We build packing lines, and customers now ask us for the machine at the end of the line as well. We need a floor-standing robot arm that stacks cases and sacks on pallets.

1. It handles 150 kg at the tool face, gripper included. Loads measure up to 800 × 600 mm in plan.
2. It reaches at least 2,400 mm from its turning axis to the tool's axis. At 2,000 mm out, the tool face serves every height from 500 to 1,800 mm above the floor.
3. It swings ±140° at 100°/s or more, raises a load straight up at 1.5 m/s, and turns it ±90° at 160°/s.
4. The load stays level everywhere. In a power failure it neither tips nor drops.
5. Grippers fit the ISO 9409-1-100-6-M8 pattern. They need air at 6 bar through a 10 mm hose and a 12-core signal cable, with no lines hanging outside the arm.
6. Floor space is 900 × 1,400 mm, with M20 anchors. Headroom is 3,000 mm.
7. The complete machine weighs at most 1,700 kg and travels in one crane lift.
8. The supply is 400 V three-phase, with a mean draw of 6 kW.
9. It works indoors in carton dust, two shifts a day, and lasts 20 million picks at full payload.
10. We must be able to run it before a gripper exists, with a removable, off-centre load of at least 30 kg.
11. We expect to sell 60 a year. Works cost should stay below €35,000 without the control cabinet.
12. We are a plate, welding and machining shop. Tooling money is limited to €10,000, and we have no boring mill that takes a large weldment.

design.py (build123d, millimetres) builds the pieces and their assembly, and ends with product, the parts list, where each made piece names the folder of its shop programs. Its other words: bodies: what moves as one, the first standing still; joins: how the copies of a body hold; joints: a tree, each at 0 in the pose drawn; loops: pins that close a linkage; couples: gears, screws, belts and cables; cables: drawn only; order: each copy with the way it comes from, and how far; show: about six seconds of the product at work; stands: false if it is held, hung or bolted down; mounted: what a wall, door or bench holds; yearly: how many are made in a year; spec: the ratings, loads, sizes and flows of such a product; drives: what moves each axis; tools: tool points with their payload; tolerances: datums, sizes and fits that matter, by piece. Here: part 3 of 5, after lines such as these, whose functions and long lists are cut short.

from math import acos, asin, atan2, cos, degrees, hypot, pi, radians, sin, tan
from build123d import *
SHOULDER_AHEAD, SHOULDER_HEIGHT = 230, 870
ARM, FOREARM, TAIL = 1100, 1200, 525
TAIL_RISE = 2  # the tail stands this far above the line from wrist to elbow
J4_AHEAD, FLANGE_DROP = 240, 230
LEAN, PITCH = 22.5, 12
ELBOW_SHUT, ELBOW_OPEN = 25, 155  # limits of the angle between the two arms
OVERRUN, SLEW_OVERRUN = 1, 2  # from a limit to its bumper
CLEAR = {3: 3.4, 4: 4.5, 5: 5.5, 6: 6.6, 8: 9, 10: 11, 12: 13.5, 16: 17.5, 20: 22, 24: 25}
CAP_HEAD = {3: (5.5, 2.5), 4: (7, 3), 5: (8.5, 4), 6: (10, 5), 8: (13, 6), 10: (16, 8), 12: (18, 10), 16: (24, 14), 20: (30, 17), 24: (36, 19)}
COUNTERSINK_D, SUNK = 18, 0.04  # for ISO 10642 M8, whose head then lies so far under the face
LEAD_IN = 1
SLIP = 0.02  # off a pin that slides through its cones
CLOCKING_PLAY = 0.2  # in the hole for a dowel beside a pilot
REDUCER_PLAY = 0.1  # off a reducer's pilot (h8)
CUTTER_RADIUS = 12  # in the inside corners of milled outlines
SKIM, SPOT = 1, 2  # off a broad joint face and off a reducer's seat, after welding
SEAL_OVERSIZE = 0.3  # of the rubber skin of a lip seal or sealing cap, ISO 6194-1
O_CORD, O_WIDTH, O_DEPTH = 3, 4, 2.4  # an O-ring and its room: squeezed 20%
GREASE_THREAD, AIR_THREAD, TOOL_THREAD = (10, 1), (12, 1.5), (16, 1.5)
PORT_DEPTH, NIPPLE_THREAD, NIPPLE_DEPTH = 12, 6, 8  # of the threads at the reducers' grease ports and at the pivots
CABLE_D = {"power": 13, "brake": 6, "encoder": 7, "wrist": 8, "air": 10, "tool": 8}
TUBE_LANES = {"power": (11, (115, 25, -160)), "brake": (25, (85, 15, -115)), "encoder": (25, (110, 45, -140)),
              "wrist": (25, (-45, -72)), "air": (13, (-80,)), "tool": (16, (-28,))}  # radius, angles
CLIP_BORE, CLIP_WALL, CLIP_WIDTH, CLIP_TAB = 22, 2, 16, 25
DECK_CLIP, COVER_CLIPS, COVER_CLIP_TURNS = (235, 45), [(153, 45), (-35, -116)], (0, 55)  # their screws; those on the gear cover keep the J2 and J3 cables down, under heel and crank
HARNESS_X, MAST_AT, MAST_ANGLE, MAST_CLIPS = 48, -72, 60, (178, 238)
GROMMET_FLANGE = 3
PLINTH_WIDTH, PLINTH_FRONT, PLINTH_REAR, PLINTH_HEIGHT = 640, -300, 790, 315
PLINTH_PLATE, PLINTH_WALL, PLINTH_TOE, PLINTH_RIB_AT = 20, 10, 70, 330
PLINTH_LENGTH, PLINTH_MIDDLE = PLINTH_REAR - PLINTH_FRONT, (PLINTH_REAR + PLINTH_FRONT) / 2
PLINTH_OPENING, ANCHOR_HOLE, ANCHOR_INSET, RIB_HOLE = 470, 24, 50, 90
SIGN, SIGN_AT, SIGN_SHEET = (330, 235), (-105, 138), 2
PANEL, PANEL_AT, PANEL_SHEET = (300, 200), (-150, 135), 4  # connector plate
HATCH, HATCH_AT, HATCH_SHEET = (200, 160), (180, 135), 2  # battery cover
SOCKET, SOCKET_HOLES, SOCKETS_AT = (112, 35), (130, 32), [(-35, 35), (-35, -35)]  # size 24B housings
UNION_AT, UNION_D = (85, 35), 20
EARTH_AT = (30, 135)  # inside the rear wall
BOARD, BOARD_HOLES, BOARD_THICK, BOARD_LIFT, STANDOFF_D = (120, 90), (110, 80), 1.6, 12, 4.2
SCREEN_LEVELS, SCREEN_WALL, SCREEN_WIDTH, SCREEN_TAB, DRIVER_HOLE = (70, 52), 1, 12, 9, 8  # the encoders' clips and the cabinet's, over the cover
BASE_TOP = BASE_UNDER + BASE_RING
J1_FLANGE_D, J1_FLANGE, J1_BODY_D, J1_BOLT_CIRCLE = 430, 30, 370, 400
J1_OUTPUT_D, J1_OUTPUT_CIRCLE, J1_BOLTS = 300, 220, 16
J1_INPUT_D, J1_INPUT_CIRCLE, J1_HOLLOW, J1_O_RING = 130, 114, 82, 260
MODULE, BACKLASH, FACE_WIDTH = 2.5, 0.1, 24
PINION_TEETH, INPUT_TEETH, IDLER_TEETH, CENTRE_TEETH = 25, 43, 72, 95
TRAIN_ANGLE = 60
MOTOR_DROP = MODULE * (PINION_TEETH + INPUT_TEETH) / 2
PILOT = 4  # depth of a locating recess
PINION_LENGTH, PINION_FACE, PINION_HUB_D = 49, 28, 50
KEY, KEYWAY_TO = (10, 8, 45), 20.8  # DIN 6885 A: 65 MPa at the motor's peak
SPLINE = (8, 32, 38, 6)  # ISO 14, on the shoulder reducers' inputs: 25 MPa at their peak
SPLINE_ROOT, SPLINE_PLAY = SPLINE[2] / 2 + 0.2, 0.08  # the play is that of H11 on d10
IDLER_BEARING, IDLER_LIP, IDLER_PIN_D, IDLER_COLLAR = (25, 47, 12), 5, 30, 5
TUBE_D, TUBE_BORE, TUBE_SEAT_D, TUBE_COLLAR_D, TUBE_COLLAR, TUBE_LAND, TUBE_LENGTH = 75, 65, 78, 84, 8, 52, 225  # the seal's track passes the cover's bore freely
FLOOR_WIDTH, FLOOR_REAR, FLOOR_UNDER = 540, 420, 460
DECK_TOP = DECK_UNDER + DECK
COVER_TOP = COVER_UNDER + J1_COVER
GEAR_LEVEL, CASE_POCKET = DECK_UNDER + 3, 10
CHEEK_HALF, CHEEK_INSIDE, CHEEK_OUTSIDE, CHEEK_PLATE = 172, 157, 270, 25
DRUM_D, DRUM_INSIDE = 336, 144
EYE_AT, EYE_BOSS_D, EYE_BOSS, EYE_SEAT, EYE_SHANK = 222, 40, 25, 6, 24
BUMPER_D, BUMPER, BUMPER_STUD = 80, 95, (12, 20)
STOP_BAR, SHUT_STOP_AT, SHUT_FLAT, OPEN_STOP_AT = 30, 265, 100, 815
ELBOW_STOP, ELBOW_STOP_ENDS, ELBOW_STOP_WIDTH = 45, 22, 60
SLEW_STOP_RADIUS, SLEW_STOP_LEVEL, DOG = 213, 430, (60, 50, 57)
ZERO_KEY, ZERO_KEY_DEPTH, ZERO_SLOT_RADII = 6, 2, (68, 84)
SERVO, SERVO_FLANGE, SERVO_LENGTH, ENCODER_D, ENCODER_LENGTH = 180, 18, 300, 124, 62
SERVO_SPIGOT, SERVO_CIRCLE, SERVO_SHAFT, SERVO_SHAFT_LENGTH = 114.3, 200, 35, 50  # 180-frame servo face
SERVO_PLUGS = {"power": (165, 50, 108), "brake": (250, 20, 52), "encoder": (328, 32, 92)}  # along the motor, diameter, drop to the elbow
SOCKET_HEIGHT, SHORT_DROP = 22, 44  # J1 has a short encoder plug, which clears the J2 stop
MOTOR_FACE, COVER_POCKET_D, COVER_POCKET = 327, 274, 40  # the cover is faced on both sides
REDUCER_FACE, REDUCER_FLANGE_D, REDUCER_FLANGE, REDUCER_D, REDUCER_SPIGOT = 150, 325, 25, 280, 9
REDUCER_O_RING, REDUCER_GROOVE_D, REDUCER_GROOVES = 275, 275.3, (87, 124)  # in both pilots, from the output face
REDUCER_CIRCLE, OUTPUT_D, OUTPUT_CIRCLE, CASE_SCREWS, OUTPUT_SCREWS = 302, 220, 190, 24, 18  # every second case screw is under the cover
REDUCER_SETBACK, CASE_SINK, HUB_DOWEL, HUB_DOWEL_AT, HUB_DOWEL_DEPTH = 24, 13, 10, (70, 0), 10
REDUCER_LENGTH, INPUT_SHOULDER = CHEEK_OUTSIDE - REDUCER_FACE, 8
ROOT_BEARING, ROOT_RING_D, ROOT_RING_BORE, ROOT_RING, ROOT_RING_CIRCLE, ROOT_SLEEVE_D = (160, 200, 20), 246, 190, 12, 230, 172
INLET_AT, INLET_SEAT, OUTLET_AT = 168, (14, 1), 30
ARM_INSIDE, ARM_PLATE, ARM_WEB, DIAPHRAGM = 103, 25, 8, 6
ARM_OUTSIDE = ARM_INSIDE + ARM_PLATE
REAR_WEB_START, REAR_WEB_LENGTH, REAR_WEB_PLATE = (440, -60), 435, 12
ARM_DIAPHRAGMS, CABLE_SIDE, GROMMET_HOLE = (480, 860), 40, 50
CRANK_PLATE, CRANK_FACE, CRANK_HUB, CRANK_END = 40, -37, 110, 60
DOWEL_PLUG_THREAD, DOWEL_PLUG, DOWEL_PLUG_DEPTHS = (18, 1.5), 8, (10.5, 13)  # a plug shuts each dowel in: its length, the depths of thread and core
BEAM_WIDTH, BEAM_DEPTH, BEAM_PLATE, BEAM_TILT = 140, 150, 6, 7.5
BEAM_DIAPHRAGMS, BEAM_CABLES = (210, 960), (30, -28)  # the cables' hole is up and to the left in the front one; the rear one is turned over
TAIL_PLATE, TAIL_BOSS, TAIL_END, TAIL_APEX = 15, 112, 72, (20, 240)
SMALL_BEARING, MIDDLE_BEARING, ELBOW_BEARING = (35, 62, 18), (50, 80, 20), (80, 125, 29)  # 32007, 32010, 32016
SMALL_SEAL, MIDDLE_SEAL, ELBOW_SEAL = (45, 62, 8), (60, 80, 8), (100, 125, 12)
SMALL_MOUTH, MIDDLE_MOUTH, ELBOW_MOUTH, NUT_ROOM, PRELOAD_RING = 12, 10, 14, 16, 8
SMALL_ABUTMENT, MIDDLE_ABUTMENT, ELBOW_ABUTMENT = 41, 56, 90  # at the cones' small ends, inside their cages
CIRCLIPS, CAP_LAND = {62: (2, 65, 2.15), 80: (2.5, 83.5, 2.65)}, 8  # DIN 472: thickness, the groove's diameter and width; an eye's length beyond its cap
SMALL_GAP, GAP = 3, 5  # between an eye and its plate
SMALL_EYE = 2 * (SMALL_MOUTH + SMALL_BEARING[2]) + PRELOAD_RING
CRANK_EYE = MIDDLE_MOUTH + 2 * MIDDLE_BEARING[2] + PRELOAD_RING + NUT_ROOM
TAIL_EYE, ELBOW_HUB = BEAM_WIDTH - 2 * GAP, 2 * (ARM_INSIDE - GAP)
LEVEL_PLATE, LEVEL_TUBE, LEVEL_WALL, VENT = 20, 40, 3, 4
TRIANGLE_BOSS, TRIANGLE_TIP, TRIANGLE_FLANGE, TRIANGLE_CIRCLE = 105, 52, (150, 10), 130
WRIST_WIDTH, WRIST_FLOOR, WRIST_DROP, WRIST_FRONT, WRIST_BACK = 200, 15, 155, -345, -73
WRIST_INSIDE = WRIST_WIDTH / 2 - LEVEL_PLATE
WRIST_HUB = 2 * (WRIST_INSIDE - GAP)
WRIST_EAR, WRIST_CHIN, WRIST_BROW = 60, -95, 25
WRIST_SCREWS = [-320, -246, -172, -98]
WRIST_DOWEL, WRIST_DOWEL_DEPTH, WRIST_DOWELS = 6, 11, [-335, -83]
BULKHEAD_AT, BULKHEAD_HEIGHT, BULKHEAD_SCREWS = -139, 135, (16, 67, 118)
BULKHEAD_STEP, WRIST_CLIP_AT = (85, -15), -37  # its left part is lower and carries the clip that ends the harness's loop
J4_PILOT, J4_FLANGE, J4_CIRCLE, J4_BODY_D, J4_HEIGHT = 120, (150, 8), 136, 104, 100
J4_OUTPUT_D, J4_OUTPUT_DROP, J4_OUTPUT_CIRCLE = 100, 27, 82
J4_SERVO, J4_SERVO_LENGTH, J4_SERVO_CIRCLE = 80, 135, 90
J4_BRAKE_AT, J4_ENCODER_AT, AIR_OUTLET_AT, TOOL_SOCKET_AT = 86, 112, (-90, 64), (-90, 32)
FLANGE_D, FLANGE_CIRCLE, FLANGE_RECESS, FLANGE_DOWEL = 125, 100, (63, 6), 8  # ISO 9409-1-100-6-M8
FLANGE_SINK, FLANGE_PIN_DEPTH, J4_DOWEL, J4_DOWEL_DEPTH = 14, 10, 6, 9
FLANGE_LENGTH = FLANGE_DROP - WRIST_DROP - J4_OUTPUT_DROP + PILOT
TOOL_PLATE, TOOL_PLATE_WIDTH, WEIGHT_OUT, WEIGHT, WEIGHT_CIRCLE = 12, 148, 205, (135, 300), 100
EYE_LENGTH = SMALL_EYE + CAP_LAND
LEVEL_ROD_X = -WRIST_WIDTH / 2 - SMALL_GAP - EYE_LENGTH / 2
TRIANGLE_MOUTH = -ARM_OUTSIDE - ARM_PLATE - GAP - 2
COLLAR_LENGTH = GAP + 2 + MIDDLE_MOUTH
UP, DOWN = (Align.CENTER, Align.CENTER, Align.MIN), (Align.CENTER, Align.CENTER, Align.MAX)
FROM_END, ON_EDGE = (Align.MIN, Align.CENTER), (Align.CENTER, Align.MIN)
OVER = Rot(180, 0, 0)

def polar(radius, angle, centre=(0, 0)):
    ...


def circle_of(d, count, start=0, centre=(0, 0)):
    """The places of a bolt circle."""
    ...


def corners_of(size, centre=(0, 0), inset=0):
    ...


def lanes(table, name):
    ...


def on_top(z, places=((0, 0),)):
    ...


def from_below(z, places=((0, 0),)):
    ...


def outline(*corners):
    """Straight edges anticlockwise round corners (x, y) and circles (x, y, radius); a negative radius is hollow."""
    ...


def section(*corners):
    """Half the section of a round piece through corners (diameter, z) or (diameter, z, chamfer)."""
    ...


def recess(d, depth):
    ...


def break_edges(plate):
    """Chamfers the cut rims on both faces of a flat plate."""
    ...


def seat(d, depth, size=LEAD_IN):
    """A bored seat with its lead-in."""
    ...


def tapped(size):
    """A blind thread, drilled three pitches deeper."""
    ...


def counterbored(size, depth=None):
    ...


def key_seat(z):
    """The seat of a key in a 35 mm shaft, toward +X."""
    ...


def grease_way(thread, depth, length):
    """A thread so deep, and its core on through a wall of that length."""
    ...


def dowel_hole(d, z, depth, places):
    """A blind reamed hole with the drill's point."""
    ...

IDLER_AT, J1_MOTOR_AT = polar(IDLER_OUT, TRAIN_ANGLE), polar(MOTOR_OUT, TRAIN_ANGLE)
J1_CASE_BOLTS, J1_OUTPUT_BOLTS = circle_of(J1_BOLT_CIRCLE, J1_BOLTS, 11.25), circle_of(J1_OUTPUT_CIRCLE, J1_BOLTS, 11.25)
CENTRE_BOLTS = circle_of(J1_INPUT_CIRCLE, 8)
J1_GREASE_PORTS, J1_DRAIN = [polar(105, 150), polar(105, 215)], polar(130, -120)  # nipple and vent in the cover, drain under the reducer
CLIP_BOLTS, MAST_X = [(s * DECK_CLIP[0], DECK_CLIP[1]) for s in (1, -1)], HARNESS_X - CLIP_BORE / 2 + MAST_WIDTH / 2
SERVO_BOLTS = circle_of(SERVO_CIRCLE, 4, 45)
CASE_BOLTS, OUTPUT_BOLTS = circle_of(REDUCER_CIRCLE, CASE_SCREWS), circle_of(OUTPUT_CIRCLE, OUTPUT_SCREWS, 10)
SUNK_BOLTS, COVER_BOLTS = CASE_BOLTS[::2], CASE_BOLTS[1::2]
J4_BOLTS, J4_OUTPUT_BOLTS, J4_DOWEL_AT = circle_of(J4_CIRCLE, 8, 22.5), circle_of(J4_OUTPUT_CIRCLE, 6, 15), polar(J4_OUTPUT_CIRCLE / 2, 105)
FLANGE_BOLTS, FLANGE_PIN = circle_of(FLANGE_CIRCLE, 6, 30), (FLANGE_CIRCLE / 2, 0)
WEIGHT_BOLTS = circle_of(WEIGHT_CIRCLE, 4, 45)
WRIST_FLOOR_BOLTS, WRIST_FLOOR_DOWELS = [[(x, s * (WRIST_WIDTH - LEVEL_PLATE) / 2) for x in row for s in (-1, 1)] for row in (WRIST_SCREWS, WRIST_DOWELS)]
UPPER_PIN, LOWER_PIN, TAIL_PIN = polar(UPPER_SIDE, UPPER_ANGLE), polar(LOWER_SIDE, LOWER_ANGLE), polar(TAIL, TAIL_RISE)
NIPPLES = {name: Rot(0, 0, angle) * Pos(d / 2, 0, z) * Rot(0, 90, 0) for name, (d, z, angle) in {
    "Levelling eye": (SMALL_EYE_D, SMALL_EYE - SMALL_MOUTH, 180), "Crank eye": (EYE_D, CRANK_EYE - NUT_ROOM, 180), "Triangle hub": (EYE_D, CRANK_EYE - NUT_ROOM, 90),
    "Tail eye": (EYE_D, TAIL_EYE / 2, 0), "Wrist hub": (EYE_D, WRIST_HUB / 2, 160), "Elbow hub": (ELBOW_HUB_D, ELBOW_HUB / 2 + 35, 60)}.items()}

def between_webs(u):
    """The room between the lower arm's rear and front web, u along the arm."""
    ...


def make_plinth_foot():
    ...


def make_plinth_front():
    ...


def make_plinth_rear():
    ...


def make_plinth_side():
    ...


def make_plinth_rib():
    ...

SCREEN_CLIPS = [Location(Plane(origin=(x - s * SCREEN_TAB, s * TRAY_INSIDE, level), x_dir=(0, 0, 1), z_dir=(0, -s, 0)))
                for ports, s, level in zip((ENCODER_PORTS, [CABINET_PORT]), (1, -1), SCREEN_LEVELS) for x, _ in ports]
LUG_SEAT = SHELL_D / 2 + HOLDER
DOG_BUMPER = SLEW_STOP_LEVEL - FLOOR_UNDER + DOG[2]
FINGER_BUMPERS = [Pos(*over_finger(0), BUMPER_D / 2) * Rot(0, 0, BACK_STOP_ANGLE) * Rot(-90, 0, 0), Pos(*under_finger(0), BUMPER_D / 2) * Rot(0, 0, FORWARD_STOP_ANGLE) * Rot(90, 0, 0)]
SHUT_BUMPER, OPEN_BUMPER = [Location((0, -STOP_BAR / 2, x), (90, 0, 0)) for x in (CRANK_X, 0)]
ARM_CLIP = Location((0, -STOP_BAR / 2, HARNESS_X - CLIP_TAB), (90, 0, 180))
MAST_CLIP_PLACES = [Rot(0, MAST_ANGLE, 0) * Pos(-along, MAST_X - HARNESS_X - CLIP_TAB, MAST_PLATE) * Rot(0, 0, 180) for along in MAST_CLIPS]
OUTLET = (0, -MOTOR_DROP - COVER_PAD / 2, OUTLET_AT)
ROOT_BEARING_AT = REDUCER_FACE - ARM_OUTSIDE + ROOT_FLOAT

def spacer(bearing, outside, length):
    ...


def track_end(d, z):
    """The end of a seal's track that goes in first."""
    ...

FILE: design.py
def make_pivot_preload_ring():
    return spacer(MIDDLE_BEARING, MIDDLE_ABUTMENT, PRELOAD_RING)


def make_tail_spacer():
    return spacer(MIDDLE_BEARING, MIDDLE_ABUTMENT, TAIL_EYE - 2 * (MIDDLE_MOUTH + MIDDLE_BEARING[2]))


def make_wrist_spacer():
    return spacer(MIDDLE_BEARING, MIDDLE_ABUTMENT, WRIST_HUB - 2 * (MIDDLE_MOUTH + MIDDLE_BEARING[2]))


def make_elbow_spacer():
    return spacer(ELBOW_BEARING, ELBOW_ABUTMENT, ELBOW_HUB - 2 * (ELBOW_MOUTH + ELBOW_BEARING[2]))


def make_elbow_collar():
    with BuildPart() as collar:
        bore = MIDDLE_BEARING[0] + 0.1
        revolve(section((bore, 0, 0.5), (ELBOW_SEAL[0], 0), (ELBOW_SEAL[0], GAP, 0.5), (MIDDLE_SEAL[0], GAP), *track_end(MIDDLE_SEAL[0], COLLAR_LENGTH), (bore, COLLAR_LENGTH, 0.5)))
    return collar.part


# ================================================================ wrist and tool
HORN_FRONT = round(UPPER_PIN[0] - TRIANGLE_TIP)


BULKHEAD_BOLTS = [(BULKHEAD_AT, z - WRIST_DROP) for z in BULKHEAD_SCREWS]  # the left side has the lower two
BULKHEAD_ENDS = [Location((z, s * WRIST_INSIDE, LEVEL_PLATE / 2), (-90 * s, 0, 0)) for s, levels in ((1, BULKHEAD_SCREWS), (-1, BULKHEAD_SCREWS[:2])) for z in levels]
WRIST_CLIP = Location((BULKHEAD_STEP[0], WRIST_CLIP_AT, LEVEL_PLATE / 2), (0, 90, 0))


def wrist_plate(outer_face, bore, front, *top):
    """A side of the wrist: its foot stands on the floor, its ear is on the wrist pin."""
    with BuildPart() as plate:
        extrude(outline((front, -WRIST_DROP), (WRIST_BACK, -WRIST_DROP), (WRIST_BACK + CUTTER_RADIUS, WRIST_CHIN - 5, -CUTTER_RADIUS), (0, 0, WRIST_EAR), *top), LEVEL_PLATE)
        break_edges(plate)
        with on_top(LEVEL_PLATE):
            seat(bore, LEVEL_PLATE)
        with Locations(*[Location((x, -WRIST_DROP, LEVEL_PLATE / 2), (90, 0, 0)) for x in WRIST_SCREWS]):
            tapped(8)
        with Locations(*[Location((x, -WRIST_DROP, LEVEL_PLATE / 2), (90, 0, 0)) for x in WRIST_DOWELS]):
            seat(WRIST_DOWEL, WRIST_DOWEL_DEPTH, 0.5)
        with outer_face:
            CounterSinkHole(CLEAR[8] / 2, COUNTERSINK_D / 2, counter_sink_angle=90)
    return plate.part


def make_wrist_side():
    return wrist_plate(on_top(LEVEL_PLATE, BULKHEAD_BOLTS), MIDDLE_BEARING[0], WRIST_FRONT, (WRIST_BACK - 40, WRIST_EAR), (WRIST_FRONT, WRIST_BROW))


def make_wrist_horn():
    plate = wrist_plate(from_below(0, BULKHEAD_BOLTS[:2]), MIDDLE_SEAL[0], HORN_FRONT, (*UPPER_PIN, TRIANGLE_TIP))
    with BuildPart() as horn:
        add(plate)
        with on_top(LEVEL_PLATE, [UPPER_PIN]):
            seat(SMALL_BEARING[0], LEVEL_PLATE)
    return horn.part


def make_wrist_bulkhead():
    with BuildPart() as bulkhead:
        (low, edge), half = BULKHEAD_STEP, WRIST_INSIDE
        extrude(outline((0, -half), (low, -half), (low + CUTTER_RADIUS, edge - CUTTER_RADIUS, -CUTTER_RADIUS), (BULKHEAD_HEIGHT, edge), (BULKHEAD_HEIGHT, half), (0, half)), LEVEL_PLATE)
        with Locations(*BULKHEAD_ENDS, WRIST_CLIP):
            tapped(8)
    return bulkhead.part


ZERO_SLOT = [(radius - J4_AHEAD, 0) for radius in ZERO_SLOT_RADII]


def make_wrist_floor():
    with BuildPart() as floor:
        with BuildSketch():
            with Locations((WRIST_FRONT, 0)):
                Rectangle(WRIST_BACK - WRIST_FRONT, WRIST_WIDTH, align=FROM_END)
        extrude(amount=WRIST_FLOOR)
        with on_top(WRIST_FLOOR, [(-J4_AHEAD, 0)]):
            seat(J4_PILOT, WRIST_FLOOR)
        with on_top(WRIST_FLOOR, [(x - J4_AHEAD, y) for x, y in J4_BOLTS]):
            Hole(6 / 2)
        with on_top(WRIST_FLOOR, WRIST_FLOOR_BOLTS):
            Hole(CLEAR[8] / 2)
        with on_top(WRIST_FLOOR, [AIR_OUTLET_AT]):  # the gripper's air fitting screws in from below
            Hole(AIR_THREAD[0] / 2)
        with on_top(WRIST_FLOOR, [TOOL_SOCKET_AT]):
            Hole(TOOL_THREAD[0] / 2)
        with on_top(WRIST_FLOOR, WRIST_FLOOR_DOWELS):
            seat(WRIST_DOWEL, WRIST_FLOOR, 0.5)
        with BuildSketch():
            SlotCenterPoint((sum(ZERO_SLOT_RADII) / 2 - J4_AHEAD, 0), ZERO_SLOT[1], ZERO_KEY)
        extrude(amount=WRIST_FLOOR, mode=Mode.SUBTRACT)
    return floor.part


def make_tool_flange():
    with BuildPart() as flange:
        (bore, deep), floor = FLANGE_RECESS, FLANGE_LENGTH - PILOT
        revolve(section((40, deep), (bore, deep), (bore, 0, 0.5), (FLANGE_D, 0, LEAD_IN), (FLANGE_D, FLANGE_LENGTH, LEAD_IN), (J4_OUTPUT_D, FLANGE_LENGTH, LEAD_IN), (J4_OUTPUT_D, floor), (40, floor)))
        with from_below(0, J4_OUTPUT_BOLTS):
            counterbored(8, FLANGE_SINK)
        with from_below(0, FLANGE_BOLTS):
            tapped(8)
        with from_below(0, [FLANGE_PIN]):
            seat(FLANGE_DOWEL, FLANGE_PIN_DEPTH, 0.5)
        dowel_hole(J4_DOWEL, floor, J4_DOWEL_DEPTH, [J4_DOWEL_AT])  # its dowel only picks one of the six positions; J4's zero is gauged at the slot
        with Locations((FLANGE_D / 2 - ZERO_KEY_DEPTH, 0)):
            Box(ZERO_KEY, ZERO_KEY, FLANGE_LENGTH, align=(Align.MIN, Align.CENTER, Align.MIN), mode=Mode.SUBTRACT)
    return flange.part


def make_weight_plate():
    with BuildPart() as plate:
        extrude(outline((0, 0, TOOL_PLATE_WIDTH / 2), (-WEIGHT_OUT, 0, TOOL_PLATE_WIDTH / 2)), TOOL_PLATE)
        break_edges(plate)
        with on_top(TOOL_PLATE, FLANGE_BOLTS):
            Hole(CLEAR[8] / 2)
        with on_top(TOOL_PLATE, [FLANGE_PIN]):
            seat(FLANGE_DOWEL, TOOL_PLATE, 0.5)
        with on_top(TOOL_PLATE, circle_of(WEIGHT_CIRCLE, 4, 45, (-WEIGHT_OUT, 0))):
            Hole(CLEAR[10] / 2)
    return plate.part


def make_test_weight():
    with BuildPart() as weight:
        revolve(section((0, 0), (WEIGHT[0], 0, 2), (WEIGHT[0], WEIGHT[1], 2), (0, WEIGHT[1])))
        with on_top(WEIGHT[1], WEIGHT_BOLTS):
            tapped(10)
    return weight.part


# ================================================================ bought parts
def hex_socket(z, flats, depth):
    with BuildSketch(Plane.XY.offset(z)) as socket:
        RegularPolygon(flats / 2, 6, major_radius=False)
    extrude(socket.sketch, -depth, mode=Mode.SUBTRACT)


def make_cap_screw(size, length):
    """ISO 4762."""
    head, flats = CAP_HEAD[size]
    with BuildPart() as screw:
        revolve(section((0, -length), (size, -length, min(0.6, 0.12 * size)), (size, 0), (head, 0), (head, size, size / 10), (0, size)))
        hex_socket(size, flats, 0.55 * size)
    return screw.part


def make_countersunk_screw(size, length):
    """ISO 10642."""
    with BuildPart() as screw:
        revolve(section((0, -length), (size, -length, size / 10), (size, -0.62 * size), (2.24 * size, 0), (0, 0)))
        hex_socket(0, 5, 0.44 * size)
    return screw.part


def make_dowel(d, length):
    """ISO 2338, or the hardened ISO 8734."""
    with BuildPart() as pin:
        revolve(section((0, 0), (d, 0, d / 10), (d, length, d / 10), (0, length)))
    return pin.part


def make_ring(bore, outside, length):
    with BuildPart() as ring:
        Cylinder(outside / 2, length, align=UP)
        Hole(bore / 2)
    return ring.part


def ball_path():
    """The root bearing's pitch diameter, the level of its balls, and their size."""
    bore, outside, width = ROOT_BEARING
    return (bore + outside) / 2, width / 2, 0.55 * width


def make_root_inner_ring():
    pitch, level, ball = ball_path()
    with BuildPart() as ring:
        add(make_ring(ROOT_BEARING[0], pitch - 0.2, ROOT_BEARING[2]))
        with on_top(level):
            Torus(pitch / 2, ball / 2)
    return ring.part


def make_root_outer_ring():
    pitch, level, ball = ball_path()
    with BuildPart() as ring:
        add(make_ring(pitch, *ROOT_BEARING[1:]))
        with on_top(level):
            Torus(pitch / 2, ball / 2 + SLIP, mode=Mode.SUBTRACT)
    return ring.part


def make_cone(bearing):
    """Inner ring and rollers of a taper roller bearing; the cup's back is on z = 0."""
    bore, outside, width = bearing
    at = lambda share: bore + share * (outside - bore)
    with BuildPart() as cone:
        revolve(section((bore, 0, 0.5), (at(0.48), 0), (at(0.48), 1), (at(0.6), 1), (at(0.8), 0.76 * width), (at(0.55), 0.85 * width), (at(0.55), width), (bore, width, LEAD_IN)))
    return cone.part


def make_cup(bearing):
    bore, outside, width = bearing
    at = lambda share: bore + share * (outside - bore) + 0.1
    with BuildPart() as cup:
        revolve(section((at(0.6), 0), (outside, 0, LEAD_IN), (outside, 0.76 * width, 0.3), (at(0.8), 0.76 * width), (at(0.6), 1)))
    return cup.part


def make_lip_seal(seal):
    """DIN 3760 A, its lip toward z = 0."""
    shaft, outside, width = seal[0], seal[1] + SEAL_OVERSIZE, seal[2]
    with BuildPart() as ring:
        revolve(section((shaft, 1), (shaft + 4, 0.5), (shaft + 5, width - 2), (outside - 4, width - 2), (outside - 4, 0), (outside, 0, 0.5), (outside, width), (shaft + 2, width), (shaft, 2.5)))
    return ring.part


def make_end_cap(bore):
    """Rubber-covered sealing cap, its face on z = 0."""
    outside = bore + SEAL_OVERSIZE
    with BuildPart() as cap:
        revolve(section((0, 0), (0, -1.5), (outside - 4, -1.5), (outside - 4, -8), (outside, -8, 0.5), (outside, 0)))
    return cap.part


def make_circlip(bore):
    """DIN 472, as it sits in its groove; its gap is toward +X."""
    thickness, d, _ = CIRCLIPS[bore]
    with BuildPart() as ring:
        with BuildSketch():
            Circle(d / 2)
            with Locations((1, 0)):
                Circle(0.92 * bore / 2 - 1, mode=Mode.SUBTRACT)
            add(outline((0, 0), polar(d, -15), polar(d, 15)), mode=Mode.SUBTRACT)
            with PolarLocations(d / 2 - 4.5, 2, -20, 40, endpoint=True):
                Circle(3.5)
                Circle(2.5 / 2, mode=Mode.SUBTRACT)
        extrude(amount=thickness)
    return ring.part


def make_locknut(nut):
    """DIN 981."""
    thread, outside, width = nut
    with BuildPart() as ring:
        revolve(section((thread, 0), (outside - 9, 0), (outside, 2.5), (outside, width), (thread, width)))
        with PolarLocations(outside / 2, 4):
            Box(4, 5, width, align=UP, mode=Mode.SUBTRACT)
    return ring.part


def make_o_ring(bore):
    with BuildPart() as ring:
        Torus((bore + O_CORD) / 2, O_CORD / 2)
    return ring.part

def make_key():
    with BuildPart() as key:
        with BuildSketch(Plane(origin=(SERVO_SHAFT / 2 - 5, 0, 0), x_dir=(0, 0, 1), z_dir=(1, 0, 0))):
            SlotOverall(KEY[2], KEY[0])
        extrude(amount=KEY[1])
    return key.part


def make_bumper(d, height, stud):
    with BuildPart() as bumper:
        revolve(section((0, -stud[1]), (stud[0], -stud[1], 1), (stud[0], 0), (d, 0), (d, height, 3), (0, height)))
    return bumper.part


def make_eye_bolt():
    """In the shape of DIN 580 M16."""
    with BuildPart() as bolt:
        revolve(section((0, -EYE_SHANK), (16, -EYE_SHANK, 1), (16, 0), (35, 0), (35, 6), (22, 13), (0, 13)))
        with Locations((0, 0, 32)):
            Torus(24.5, 6.5, rotation=(90, 0, 0))
    return bolt.part


def make_grease_nipple(thread):
    """DIN 71412 A."""
    with BuildPart() as nipple:
        revolve(section((0, -6), (thread, -6), (thread, 0), (5, 0), (5, 7), (6.5, 8.5), (4.5, 11), (0, 11)))
        with BuildSketch():
            RegularPolygon((thread + 1) / 2, 6, major_radius=False)
        extrude(amount=4)
    return nipple.part


def make_dowel_plug():
    with BuildPart() as plug:
        d = DOWEL_PLUG_THREAD[0]
        revolve(section((0, -DOWEL_PLUG), (d, -DOWEL_PLUG, 1), (d, 0), (0, 0)))
        hex_socket(0, 8, 5)
    return plug.part


def make_drain_plug():
    """DIN 908."""
    with BuildPart() as plug:
        revolve(section((0, -8), (10, -8), (10, 0), (14, 0), (14, 3), (0, 3)))
        hex_socket(3, 5, 5)
    return plug.part


def grips(table, z):
    """A hole for each cable, which grips it."""
    for name in table:
        with on_top(z, lanes(table, name)):
            Hole(CABLE_D[name] / 2)


def make_grommet(hole, wall, table):
    with BuildPart() as grommet:
        flange, bead = hole + 8, hole + 1.6
        revolve(section((0, -GROMMET_FLANGE), (flange, -GROMMET_FLANGE, 1.5), (flange, 0), (hole, 0), (hole, wall), (bead, wall), (hole - 2, wall + 4), (0, wall + 4)))
        grips(table, wall + 4)
    return grommet.part


def make_tube_grommet():
    with BuildPart() as grommet:
        plug = TUBE_BORE + 2 * SEAL_OVERSIZE
        revolve(section((0, -20), (plug, -20, 1), (plug, 0), (TUBE_COLLAR_D, 0), (TUBE_COLLAR_D, GROMMET_FLANGE, 1.5), (0, GROMMET_FLANGE)))
        grips(TUBE_LANES, GROMMET_FLANGE)
    return grommet.part


def p_clip(bore, wall, width, tab, screw):
    """Its screw is on the origin, its loop toward -Y."""
    radius = bore / 2 + wall
    with BuildPart() as clip:
        with BuildSketch(Plane.YZ):
            with Locations((-tab, 0)):
                Rectangle(tab + screw, wall, align=(Align.MIN, Align.MIN))
            with Locations((-tab, radius)):
                Circle(radius)
                Circle(bore / 2, mode=Mode.SUBTRACT)
        extrude(amount=width / 2, both=True)
        Cylinder(CLEAR[screw] / 2, wall, align=UP, mode=Mode.SUBTRACT)
    return clip.part


def make_cable_clip():
    return p_clip(CLIP_BORE, CLIP_WALL, CLIP_WIDTH, CLIP_TAB, 8)


def make_screen_clip(d):
    return p_clip(d, SCREEN_WALL, SCREEN_WIDTH, SCREEN_TAB, 4)


def make_panel_socket():
    with BuildPart() as socket:
        with BuildSketch():
            RectangleRounded(SOCKET_HOLES[0] + 10, SOCKET_HOLES[1] + 11, 4)
        extrude(amount=4)
        Box(SOCKET[0] + 6, SOCKET[1] + 6, 28, align=UP)
        Box(SOCKET[0] - 4, SOCKET[1] - 3, 16, align=DOWN)
        with on_top(28):
            Box(SOCKET[0], SOCKET[1], 12, align=DOWN, mode=Mode.SUBTRACT)
        with on_top(4, corners_of(SOCKET_HOLES)):
            Hole(CLEAR[4] / 2)
    return socket.part


def make_air_union():
    with BuildPart() as union:
        revolve(section((8, -24), (UNION_D, -24), (UNION_D, 0), (26, 0), (26, 6), (18, 6), (18, 18), (8, 18)))
    return union.part


def make_earth_lug():
    """DIN 46234 ring terminal; its barrel points to +X."""
    with BuildPart() as lug:
        extrude(outline((0, 0, 5.5), (10, -3), (10, 3)), 1)
        Hole(6.4 / 2)
        with Locations(Location((9, 0, 3), (0, 90, 0))):
            Cylinder(3, 8, align=UP)
    return lug.part


def make_air_outlet():
    with BuildPart() as fitting:
        revolve(section((7, -8), (12, -8), (12, 0), (17, 0), (17, 24, 1), (7, 24)))
    return fitting.part


def make_tool_socket():
    """Screwed into the wrist floor from above; the gripper's plug enters from below."""
    with BuildPart() as socket:
        d = TOOL_THREAD[0]
        revolve(section((12, -WRIST_FLOOR), (d, -WRIST_FLOOR), (d, 0), (d + 4, 0), (d + 4, 5), (d, 5), (d, 24, 1), (0, 24), (0, -5), (12, -5)))
    return socket.part


def make_union_nut():
    with BuildPart() as nut:
        with BuildSketch():
            RegularPolygon(24 / 2, 6, major_radius=False)
            Circle(UNION_D / 2, mode=Mode.SUBTRACT)
        extrude(amount=6)
    return nut.part


def servo_sketch(frame, circle, notch):
    """A servo's square section, its corners hollowed for the screws."""
    with BuildSketch() as sketch:
        Rectangle(frame, frame)
        for turn in range(45, 360, 90):
            with Locations(polar(circle / 2 + notch, turn)):
                SlotCenterToCenter(2 * notch, 2 * notch, rotation=turn, mode=Mode.SUBTRACT)
    return sketch.sketch


STATOR_BORE, BRAKE_AT, BRAKE = 112, 222, 50


def make_servo_housing():
    """Its face is on z = 0, its sockets point to -Y."""
    with BuildPart() as housing:
        with BuildSketch():
            RectangleRounded(SERVO, SERVO, 10)
        extrude(amount=SERVO_FLANGE)
        extrude(servo_sketch(SERVO, SERVO_CIRCLE, 19), SERVO_LENGTH)
        for turn in range(0, 360, 90):  # cooling grooves
            with Locations(*[Rot(0, 0, turn) * Pos(SERVO / 2, y, SERVO_FLANGE + 22) for y in (-36, -12, 12, 36)]):
                Box(6, 8, BRAKE_AT - SERVO_FLANGE - 34, align=UP, mode=Mode.SUBTRACT)
        revolve(section((0, -3), (SERVO_SPIGOT - 0.02, -3, 0.5), (SERVO_SPIGOT - 0.02, 0), (ENCODER_D, 0), (ENCODER_D, SERVO_LENGTH + ENCODER_LENGTH, 8), (0, SERVO_LENGTH + ENCODER_LENGTH)))
        for name, (along, d, _) in SERVO_PLUGS.items():
            with Locations(Location((0, 0, along), (90, 0, 0))):
                Cylinder(d / 2 - 3, socket_foot(name) + SOCKET_HEIGHT, align=UP)
                Box(d + 4, d + 4, socket_foot(name) + 6, align=UP)
        revolve(section((0, -3), (70, -3), (70, 0), (45.1, 0), (45.1, 36), (STATOR_BORE, 36), (STATOR_BORE, 200), (35.1, 200), (35.1, BRAKE_AT), (140, BRAKE_AT), (140, BRAKE_AT + BRAKE), (36, BRAKE_AT + BRAKE),
                        (36, SERVO_LENGTH), (70, SERVO_LENGTH), (70, SERVO_LENGTH + 36), (0, SERVO_LENGTH + 36)), mode=Mode.SUBTRACT)
        with on_top(SERVO_FLANGE, SERVO_BOLTS):
            Hole(CLEAR[12] / 2)
    return housing.part


def socket_foot(name):
    return (ENCODER_D if name == "encoder" else SERVO) / 2


SERVO_KEY_AT = -25.5


def make_servo_rotor():
    with BuildPart() as rotor:
        seat_at, end = PINION_LENGTH - SERVO_SHAFT_LENGTH - 1, SERVO_LENGTH + 26
        revolve(section((0, -SERVO_SHAFT_LENGTH), (SERVO_SHAFT, -SERVO_SHAFT_LENGTH, LEAD_IN), (SERVO_SHAFT, seat_at), (45, seat_at), (45, 36.2), (56, 36.2), (56, 44), (STATOR_BORE - 2, 44),
                        (STATOR_BORE - 2, 192), (46, 192), (46, 199.8), (35, 199.8), (35, SERVO_LENGTH - 2), (12, SERVO_LENGTH - 2), (12, end), (0, end)))
        key_seat(SERVO_KEY_AT)
        with from_below(-SERVO_SHAFT_LENGTH):
            recess(8, 19)
    return rotor.part


def make_plug(name, drop):
    """A circular plug with its elbow, the cable leaving along +X; z = 0 is the end of the socket."""
    d, bend = SERVO_PLUGS[name][1], drop - SOCKET_HEIGHT
    with BuildPart() as plug:
        revolve(section((d - 6, -12), (d, -12, 1), (d, d / 4, 1), (0.8 * d, d / 4), (0.8 * d, bend + 0.4 * d, d / 6), (0, bend + 0.4 * d), (0, 0), (d - 6, 0)))
        with Locations(Location((0, 0, bend), (0, 90, 0))):
            Cylinder(0.34 * d, plug_reach(name), align=UP)
            with on_top(plug_reach(name)):
                Cylinder(0.39 * d, d / 4, align=DOWN)
    return plug.part


def plug_reach(name):
    return round(1.1 * SERVO_PLUGS[name][1])


def make_shoulder_reducer_case():
    """z = 0 is the output face; the input is at +z."""
    with BuildPart() as case:
        body, flange = REDUCER_D - REDUCER_PLAY, REDUCER_LENGTH - REDUCER_FLANGE
        revolve(section((OUTPUT_D + 0.2, REDUCER_SETBACK), (body, REDUCER_SETBACK, LEAD_IN), (body, flange), (REDUCER_FLANGE_D, flange), (REDUCER_FLANGE_D, REDUCER_LENGTH), (body, REDUCER_LENGTH),
                        (body, REDUCER_LENGTH + REDUCER_SPIGOT, 0.5), (256, REDUCER_LENGTH + REDUCER_SPIGOT), (256, REDUCER_LENGTH), (OUTPUT_D + 10.2, REDUCER_LENGTH),
                        (OUTPUT_D + 10.2, 92.1), (250.2, 92.1), (250.2, 35.9), (OUTPUT_D + 0.2, 35.9)))
        for z in REDUCER_GROOVES:
            revolve(section(*[(d, z + s * O_WIDTH / 2) for d, s in ((REDUCER_GROOVE_D, -1), (REDUCER_D, -1), (REDUCER_D, 1), (REDUCER_GROOVE_D, 1))]), mode=Mode.SUBTRACT)
        with on_top(REDUCER_LENGTH, CASE_BOLTS):
            Hole(CLEAR[12] / 2)
        with on_top(REDUCER_LENGTH, SUNK_BOLTS):
            recess(CAP_HEAD[12][0] + 1, CASE_SINK)
    return case.part


OUTPUT_BACK = REDUCER_LENGTH - 3


def make_shoulder_reducer_output():
    with BuildPart() as output:
        pilot = OUTPUT_D - REDUCER_PLAY / 2
        revolve(section((0, 0), (pilot, 0, LEAD_IN), (pilot, 36), (250, 36), (250, 92), (OUTPUT_D + 10, 92), (OUTPUT_D + 10, OUTPUT_BACK), (45.1, OUTPUT_BACK),
                        (45.1, 90.1), (70.2, 90.1), (70.2, 37.9), (0, 37.9)))
        with on_top(OUTPUT_BACK, OUTPUT_BOLTS):
            counterbored(16)
        with from_below(0, [HUB_DOWEL_AT]):
            recess(HUB_DOWEL, HUB_DOWEL_DEPTH)
    return output.part


INPUT_GEAR_AT = REDUCER_LENGTH + INPUT_SHOULDER
INPUT_END = INPUT_GEAR_AT + FACE_WIDTH - 0.5


def make_shoulder_reducer_input():
    with BuildPart() as shaft:
        revolve(section((0, 38), (70, 38), (70, 90), (45, 90), (45, INPUT_GEAR_AT), (SPLINE[1] - SLIP, INPUT_GEAR_AT), (SPLINE[1] - SLIP, INPUT_END), (0, INPUT_END)))
        with BuildSketch(Plane.XY.offset(INPUT_GEAR_AT)):
            with PolarLocations(0, SPLINE[0]):
                Rectangle(SPLINE_ROOT, SPLINE[3] - SPLINE_PLAY, align=FROM_END)
            Circle(SPLINE[2] / 2, mode=Mode.INTERSECT)
        extrude(amount=INPUT_END - INPUT_GEAR_AT)
        with on_top(INPUT_END):
            recess(8, 19)
    return shaft.part


J1_SEAT, J1_CASE_UNDER = BASE_TOP - SPOT, -36
J1_OUTPUT_TOP, J1_INPUT_TOP = FLOOR_UNDER + PILOT - J1_SEAT, GEAR_LEVEL + PILOT - J1_SEAT


def make_turret_reducer_case():
    """z = 0 is the underside of its flange."""
    with BuildPart() as case:
        body = J1_BODY_D - REDUCER_PLAY
        revolve(section((J1_HOLLOW, J1_CASE_UNDER, 3), (body, J1_CASE_UNDER, 2), (body, 0), (J1_FLANGE_D, 0), (J1_FLANGE_D, J1_FLANGE), (body, J1_FLANGE), (body, 88, 2), (J1_OUTPUT_D + 0.2, 88),
                        (J1_OUTPUT_D + 0.2, 66.1), (334.2, 66.1), (334.2, -14.1), (J1_HOLLOW, -14.1)))
        with on_top(J1_FLANGE, J1_CASE_BOLTS):
            Hole(16 / 2)
        with from_below(J1_CASE_UNDER, [J1_DRAIN]):
            grease_way(GREASE_THREAD, PORT_DEPTH, -J1_CASE_UNDER)
    return case.part


def make_turret_reducer_output():
    with BuildPart() as output:
        pilot = J1_OUTPUT_D - REDUCER_PLAY
        revolve(section((156.2, -14), (334, -14), (334, 66), (pilot, 66), (pilot, J1_OUTPUT_TOP, LEAD_IN), (J1_INPUT_D + 0.1, J1_OUTPUT_TOP), (J1_INPUT_D + 0.1, 50.1), (156.2, 50.1)))
        with on_top(J1_OUTPUT_TOP, J1_OUTPUT_BOLTS):
            recess(16, 32)
    return output.part


def make_turret_reducer_input():
    with BuildPart() as shaft:
        pilot = J1_INPUT_D - 0.02
        revolve(section((J1_HOLLOW, -14), (156, -14), (156, 50), (pilot, 50), (pilot, J1_INPUT_TOP, 0.5), (J1_HOLLOW, J1_INPUT_TOP)))
        with on_top(J1_INPUT_TOP, CENTRE_BOLTS):
            recess(6, 16)
    return shaft.part


J4_SERVO_BOLTS = circle_of(J4_SERVO_CIRCLE, 4, 45)


def make_wrist_reducer_case():
    """z = 0 is the underside of its flange; the output is below."""
    with BuildPart() as case:
        pilot, (flange, thick) = J4_PILOT - REDUCER_PLAY / 2, J4_FLANGE
        revolve(section((0, -18), (pilot, -18, LEAD_IN), (pilot, 0), (flange, 0), (flange, thick), (J4_PILOT, thick), (J4_PILOT, 44, 4), (J4_BODY_D, 44), (J4_BODY_D, J4_HEIGHT - 38), (0, J4_HEIGHT - 38)))
        with BuildSketch(Plane.XY.offset(J4_HEIGHT)):
            RectangleRounded(J4_SERVO + 6, J4_SERVO + 6, 10)
        extrude(amount=-38)
        revolve(section((0, -18), (J4_OUTPUT_D + 0.2, -18), (J4_OUTPUT_D + 0.2, 9.9), (108.2, 9.9), (108.2, 36.1), (44.2, 36.1), (44.2, J4_HEIGHT - 4), (70, J4_HEIGHT - 4), (70, J4_HEIGHT), (0, J4_HEIGHT)), mode=Mode.SUBTRACT)
        with on_top(thick, J4_BOLTS):
            Hole(CLEAR[6] / 2)
        with on_top(J4_HEIGHT, J4_SERVO_BOLTS):
            recess(6, 15)
    return case.part


def make_wrist_reducer_output():
    with BuildPart() as output:
        pilot = J4_OUTPUT_D - 0.02
        revolve(section((0, -J4_OUTPUT_DROP), (pilot, -J4_OUTPUT_DROP, 0.5), (pilot, 10), (108, 10), (108, 36), (0, 36)))
        with from_below(-J4_OUTPUT_DROP, J4_OUTPUT_BOLTS):
            recess(8, 15)
        with from_below(-J4_OUTPUT_DROP, [J4_DOWEL_AT]):
            recess(J4_DOWEL + CLOCKING_PLAY, J4_DOWEL_DEPTH - 1)
    return output.part


def make_wrist_reducer_input():
    """Sun shaft, bored and keywayed for the motor's shaft."""
    with BuildPart() as shaft:
        revolve(section((0, 36.1), (44, 36.1), (44, J4_HEIGHT - 8), (19, J4_HEIGHT - 8), (19, J4_HEIGHT - 35), (0, J4_HEIGHT - 35)))
        with on_top(J4_HEIGHT - 8, [(9.3, 0)]):
            Box(6, 6, 27, align=DOWN, mode=Mode.SUBTRACT)
    return shaft.part


J4_SOCKETS = {"power": (88, 16), "encoder": (118, 11)}  # along the motor, diameter: an M17 and an M12, so neither plug fits the other socket


def make_wrist_servo_housing():
    with BuildPart() as housing:
        with BuildSketch():
            RectangleRounded(J4_SERVO, J4_SERVO, 6)
        extrude(amount=8)
        extrude(servo_sketch(J4_SERVO, J4_SERVO_CIRCLE, 7), J4_SERVO_LENGTH)
        Cylinder(69.98 / 2, 3, align=DOWN)
        for along, d in J4_SOCKETS.values():
            with Locations(Location((0, 0, along), (0, 90, 0))):
                Cylinder(d / 2, J4_SERVO / 2 + 12, align=UP)
        revolve(section((0, -3), (20.1, -3), (20.1, 14), (49, 14), (49, 80), (15.1, 80), (15.1, J4_BRAKE_AT), (60, J4_BRAKE_AT), (60, J4_BRAKE_AT + 22), (16, J4_BRAKE_AT + 22),
                        (16, J4_ENCODER_AT), (46, J4_ENCODER_AT), (46, J4_ENCODER_AT + 18), (0, J4_ENCODER_AT + 18)), mode=Mode.SUBTRACT)
        with on_top(8, J4_SERVO_BOLTS):
            Hole(CLEAR[6] / 2)
    return housing.part


def make_wrist_servo_rotor():
    with BuildPart() as rotor:
        revolve(section((0, -35), (19, -35, 0.5), (19, -3), (20, -3), (20, 14.2), (48, 14.2), (48, 79.8), (15, 79.8), (15, J4_ENCODER_AT - 2), (8, J4_ENCODER_AT - 2), (8, J4_ENCODER_AT + 14), (0, J4_ENCODER_AT + 14)))
        with on_top(-10, [(9, 0)]):  # the key comes with the motor
            Box(6, 6, 22, align=DOWN)
    return rotor.part


def make_wrist_plug(name):
    d = J4_SOCKETS[name][1]
    with BuildPart() as plug:
        revolve(section((d, -8), (d + 5, -8), (d + 5, 8), (d + 1, 8), (12, 22), (0, 22), (0, 0), (d, 0)))
    return plug.part


# ================================================================ places
def side(y, z, x=0):
    """A frame in the plane of the arm: its X points rearward, its Y up, its Z along the shoulder axis."""
    return Location(Plane(origin=(x, y, z), x_dir=(0, 1, 0), z_dir=(1, 0, 0)))


def lift(z):
    return Pos(0, 0, z)


def turn(angle):
    return Rot(0, 0, angle)


def spread(frame, places):
    return [frame * Pos(x, y) for x, y in places]


UPRIGHT, HANGING, ACROSS = Rot(-90, 0, 0), Rot(90, 0, 0), Location(Plane.YZ)
FRONT_WALL = Pos(0, PLINTH_FRONT + PLINTH_WALL, PLINTH_PLATE) * HANGING
REAR_WALL = Pos(0, PLINTH_REAR - PLINTH_WALL, PLINTH_PLATE) * turn(180) * HANGING
SIGN_FRAME, PANEL_FRAME, HATCH_FRAME = FRONT_WALL * Pos(*SIGN_AT, PLINTH_WALL), REAR_WALL * Pos(*PANEL_AT, PLINTH_WALL), REAR_WALL * Pos(*HATCH_AT, PLINTH_WALL)
EARTH = REAR_WALL * Pos(*EARTH_AT) * turn(180) * OVER
TRAY_FRAME = HATCH_FRAME * OVER
BOARD_FRAME, SCREENS = TRAY_FRAME * lift(BOARD_LIFT - HATCH_SHEET), [TRAY_FRAME * clip for clip in SCREEN_CLIPS]
SLEW_HOLDER, SLEW_DOG = Pos(0, LUG_SEAT, BASE_TOP) * HANGING, Pos(0, -SLEW_STOP_RADIUS, FLOOR_UNDER - DOG[2])
TUBE_TOP = COVER_TOP + TUBE_COLLAR

SHOULDER = side(-SHOULDER_AHEAD, SHOULDER_HEIGHT)
CHEEKS = [SHOULDER, SHOULDER * Rot(0, 180, 0)]  # right, left
LOWER_ARM = SHOULDER * turn(90 - LEAN)
CRANK = SHOULDER * turn(TAIL_RISE - PITCH)
DRIVE_ROD = SHOULDER * Pos(*polar(TAIL, TAIL_RISE - PITCH)) * turn(90 - LEAN)
ELBOW = SHOULDER * Pos(*polar(ARM, 90 - LEAN))
TAIL_FRAME = ELBOW * turn(-PITCH)
WRIST = ELBOW * Pos(*polar(FOREARM, 180 - PITCH))
BEAM = WRIST * turn(BEAM_TILT - PITCH)
LOWER_ROD = SHOULDER * Pos(*LOWER_PIN, LEVEL_ROD_X) * turn(90 - LEAN)
UPPER_ROD = ELBOW * Pos(*UPPER_PIN, LEVEL_ROD_X) * turn(180 - PITCH)
J4 = WRIST * Pos(-J4_AHEAD, -WRIST_DROP) * UPRIGHT
TOOL = J4 * lift(WRIST_DROP - FLANGE_DROP)
WRIST_FLOOR_TOP = J4 * Pos(J4_AHEAD, 0)
AIR_OUTLET, TOOL_SOCKET = spread(WRIST_FLOOR_TOP, [AIR_OUTLET_AT, TOOL_SOCKET_AT])

OUTPUTS = [LOWER_ARM * lift(REDUCER_FACE), CRANK * OVER * lift(REDUCER_FACE)]
INPUTS = [cheek * lift(REDUCER_FACE) * turn(-90) for cheek in CHEEKS]
SERVOS = [Pos(*J1_MOTOR_AT, COVER_TOP), *[cheek * Pos(0, -MOTOR_DROP, MOTOR_FACE) for cheek in CHEEKS]]  # J1, J2, J3
ROTORS = [servo * turn(angle) for servo, angle in zip(SERVOS, (TRAIN_ANGLE + 180, -90, -90))]
PINIONS = [rotor * lift(-SERVO_SHAFT_LENGTH - 1) for rotor in ROTORS]
END_WASHERS = [pinion * OVER for pinion in PINIONS] + [shaft * lift(INPUT_GEAR_AT + FACE_WIDTH) for shaft in INPUTS]
CENTRE_GEAR = lift(GEAR_LEVEL) * turn(TRAIN_ANGLE)
IDLER = Pos(*IDLER_AT, GEAR_LEVEL) * turn(TRAIN_ANGLE + 180 / IDLER_TEETH)
IDLER_BEARINGS = [IDLER * lift(k * IDLER_BEARING[2] - IDLER_LIP) for k in (0, 1)]
IDLER_WASHER = IDLER * lift(2 * IDLER_BEARING[2] - IDLER_LIP)
INLETS = [Pos(*J1_GREASE_PORTS[0], COVER_TOP)] + [cheek * Pos(0, DRUM_D / 2 - INLET_SEAT[1], INLET_AT) * UPRIGHT for cheek in CHEEKS]
OUTLETS = [Pos(*J1_GREASE_PORTS[1], COVER_TOP)] + [cheek * lift(CHEEK_OUTSIDE) * Pos(*OUTLET) * HANGING for cheek in CHEEKS] + [Pos(*J1_DRAIN, J1_SEAT + J1_CASE_UNDER) * OVER]
EYE_BOSSES = [cheek * Pos(0, DRUM_D / 2 - EYE_SEAT, EYE_AT) * UPRIGHT for cheek in CHEEKS]
PLUG_TURNS = [180, 60, 120]  # where the elbows point on J1, J2 and J3
PLUGS = {name: [servo * Pos(0, -socket_foot(name) - SOCKET_HEIGHT, along) * HANGING * turn(-angle) for servo, angle in zip(SERVOS, PLUG_TURNS)] for name, (along, _, _) in SERVO_PLUGS.items()}
DROPS = {name: [SHORT_DROP if name == "encoder" else drop, drop, drop] for name, (_, _, drop) in SERVO_PLUGS.items()}
WRIST_PLUGS = [J4 * Pos(J4_SERVO / 2 + 12, 0, J4_HEIGHT + along) * Rot(0, 90, 0) for along, _ in J4_SOCKETS.values()]
BULKHEAD = WRIST * Pos(BULKHEAD_AT - LEVEL_PLATE / 2, -WRIST_DROP) * ACROSS

ARM_STOP = SHOULDER * lift(ARM_OUTSIDE - BUMPER_D / 2)
CRANK_STOP, REAR_WEB = LOWER_ARM * Pos(SHUT_STOP_AT, 0), LOWER_ARM * Pos(*REAR_WEB_START) * UPRIGHT
ANVIL = LOWER_ARM * Location(Plane(origin=(OPEN_STOP_AT - ELBOW_STOP_WIDTH / 2, REAR_WEB_START[1], 0), x_dir=(0, 0, 1), z_dir=(1, 0, 0)))
TAIL_STOP = TAIL_FRAME * turn(ELBOW_OPEN + OVERRUN) * Pos(OPEN_STOP_AT - ARM, REAR_WEB_START[1] - ELBOW_STOP - BUMPER - STOP_BAR / 2) * turn(180)
BUMPERS = [ARM_STOP * place for place in FINGER_BUMPERS] + [CRANK_STOP * SHUT_BUMPER, TAIL_STOP * OPEN_BUMPER]
SLEW_BUMPERS = [SLEW_DOG * Location((s * DOG[0] / 2, 0, DOG_BUMPER), (0, 90 * s, 0)) for s in (1, -1)]
ARM_WALLS = [LOWER_ARM * Pos(u, sum(between_webs(u + DIAPHRAGM)) / 2) * ACROSS for u in ARM_DIAPHRAGMS]
BEAM_WALLS = [BEAM * Pos(BEAM_DIAPHRAGMS[0], 0) * ACROSS, BEAM * Pos(BEAM_DIAPHRAGMS[1] + DIAPHRAGM, 0) * ACROSS * OVER]
# Each hole's frame looks the way the cables run, from shoulder to wrist; each grommet goes in from the open end.
CABLE_HOLES = [wall * Pos(0, CABLE_SIDE) for wall in ARM_WALLS] + [BEAM_WALLS[0] * Pos(*BEAM_CABLES, DIAPHRAGM) * Rot(0, 180, 0), BEAM_WALLS[1] * Pos(*BEAM_CABLES) * turn(180)]
GROMMETS = [hole * lift(DIAPHRAGM) * OVER * turn(-90) if k in (1, 2) else hole for k, hole in enumerate(CABLE_HOLES)]
MAST = Pos(MAST_X, MAST_AT, COVER_TOP) * turn(90)
DECK_CLIPS, LOW_CLIPS = spread(lift(DECK_TOP), CLIP_BOLTS), [Pos(*place, COVER_TOP) * turn(angle) for place, angle in zip(COVER_CLIPS, COVER_CLIP_TURNS)]
HIGH_CLIPS, LINK_CLIPS = [MAST * place for place in MAST_CLIP_PLACES], [CRANK_STOP * ARM_CLIP, BULKHEAD * WRIST_CLIP]
TAIL_SLOPE = degrees(atan2(TAIL_PIN[1] - TAIL_APEX[1], TAIL_PIN[0] - TAIL_APEX[0]) + asin(TAIL_END / hypot(TAIL_PIN[1] - TAIL_APEX[1], TAIL_PIN[0] - TAIL_APEX[0])))

# Each eye's frame lies in its mouth nearest the pin's head and looks along the pin.
SMALL_EYES = [LOWER_ROD * lift(-EYE_LENGTH / 2), LOWER_ROD * Pos(ARM, 0, -EYE_LENGTH / 2) * turn(180),
              UPPER_ROD * lift(-EYE_LENGTH / 2), UPPER_ROD * Pos(FOREARM, 0, EYE_LENGTH / 2) * turn(180) * OVER]  # bracket, triangle rear, triangle front, horn
CRANK_PIVOT, TRIANGLE_PIVOT = DRIVE_ROD * lift(CRANK_FACE + GAP), ELBOW * lift(TRIANGLE_MOUTH) * OVER
TAIL_PIVOT, WRIST_PIVOT, ELBOW_PIVOT = DRIVE_ROD * Pos(ARM, 0, TAIL_EYE / 2) * OVER, WRIST * lift(WRIST_HUB / 2) * OVER, ELBOW * lift(ELBOW_HUB / 2) * OVER
CAPPED, FORKED = [CRANK_PIVOT, TRIANGLE_PIVOT], [(TAIL_PIVOT, TAIL_EYE), (WRIST_PIVOT, WRIST_HUB)]


def opposed(eye, length, bearing, near, far):
    return [eye * lift(near + bearing[2]) * OVER, eye * lift(length - far - bearing[2])]


SMALL_BEARINGS = [place for eye in SMALL_EYES for place in opposed(eye, SMALL_EYE, SMALL_BEARING, SMALL_MOUTH, SMALL_MOUTH)]
MIDDLE_BEARINGS = [place for eye in CAPPED for place in opposed(eye, CRANK_EYE, MIDDLE_BEARING, MIDDLE_MOUTH, NUT_ROOM)]
MIDDLE_BEARINGS += [place for eye, length in FORKED for place in opposed(eye, length, MIDDLE_BEARING, MIDDLE_MOUTH, MIDDLE_MOUTH)]
ELBOW_BEARINGS = opposed(ELBOW_PIVOT, ELBOW_HUB, ELBOW_BEARING, ELBOW_MOUTH, ELBOW_MOUTH)
FORK_MOUTHS = [mouth for eye, length in FORKED for mouth in (eye, eye * lift(length) * OVER)]
ELBOW_MOUTHS = [ELBOW_PIVOT, ELBOW_PIVOT * lift(ELBOW_HUB) * OVER]
ROOT_BEARING_PLACE = LOWER_ARM * lift(ROOT_BEARING_AT - REDUCER_FACE)
PIVOT_NIPPLES = [eye * NIPPLES[name] for eye, name in zip([*SMALL_EYES, *CAPPED, TAIL_PIVOT, WRIST_PIVOT, ELBOW_PIVOT], 3 * ["Levelling eye"] + list(NIPPLES))]

if __name__ == "__main__":
    def each(piece, places):
        return [place * piece for place in places]

    def screws(size, length, *patterns):
        """Cap screws at each (frame, places)."""
        return each(make_cap_screw(size, length), [place for frame, places in patterns for place in spread(frame, places)])

    assembly = Compound(children=[
        Pos(0, PLINTH_MIDDLE) * make_plinth_foot(),  # Plinth foot-1
        FRONT_WALL * make_plinth_front(),  # Plinth front-1
        REAR_WALL * make_plinth_rear(),  # Plinth rear-1
        *each(make_plinth_side(), [side(PLINTH_MIDDLE, PLINTH_PLATE, x) for x in (PLINTH_WIDTH / 2 - PLINTH_WALL, -PLINTH_WIDTH / 2)]),  # Plinth side
        Pos(0, PLINTH_RIB_AT, PLINTH_PLATE) * HANGING * make_plinth_rib(),  # Plinth rib-1

        Pos(0, PLINTH_RIB_AT, PLINTH_HEIGHT / 2) * HANGING * make_grommet(RIB_HOLE, PLINTH_WALL, TUBE_LANES),  # Plinth grommet-1
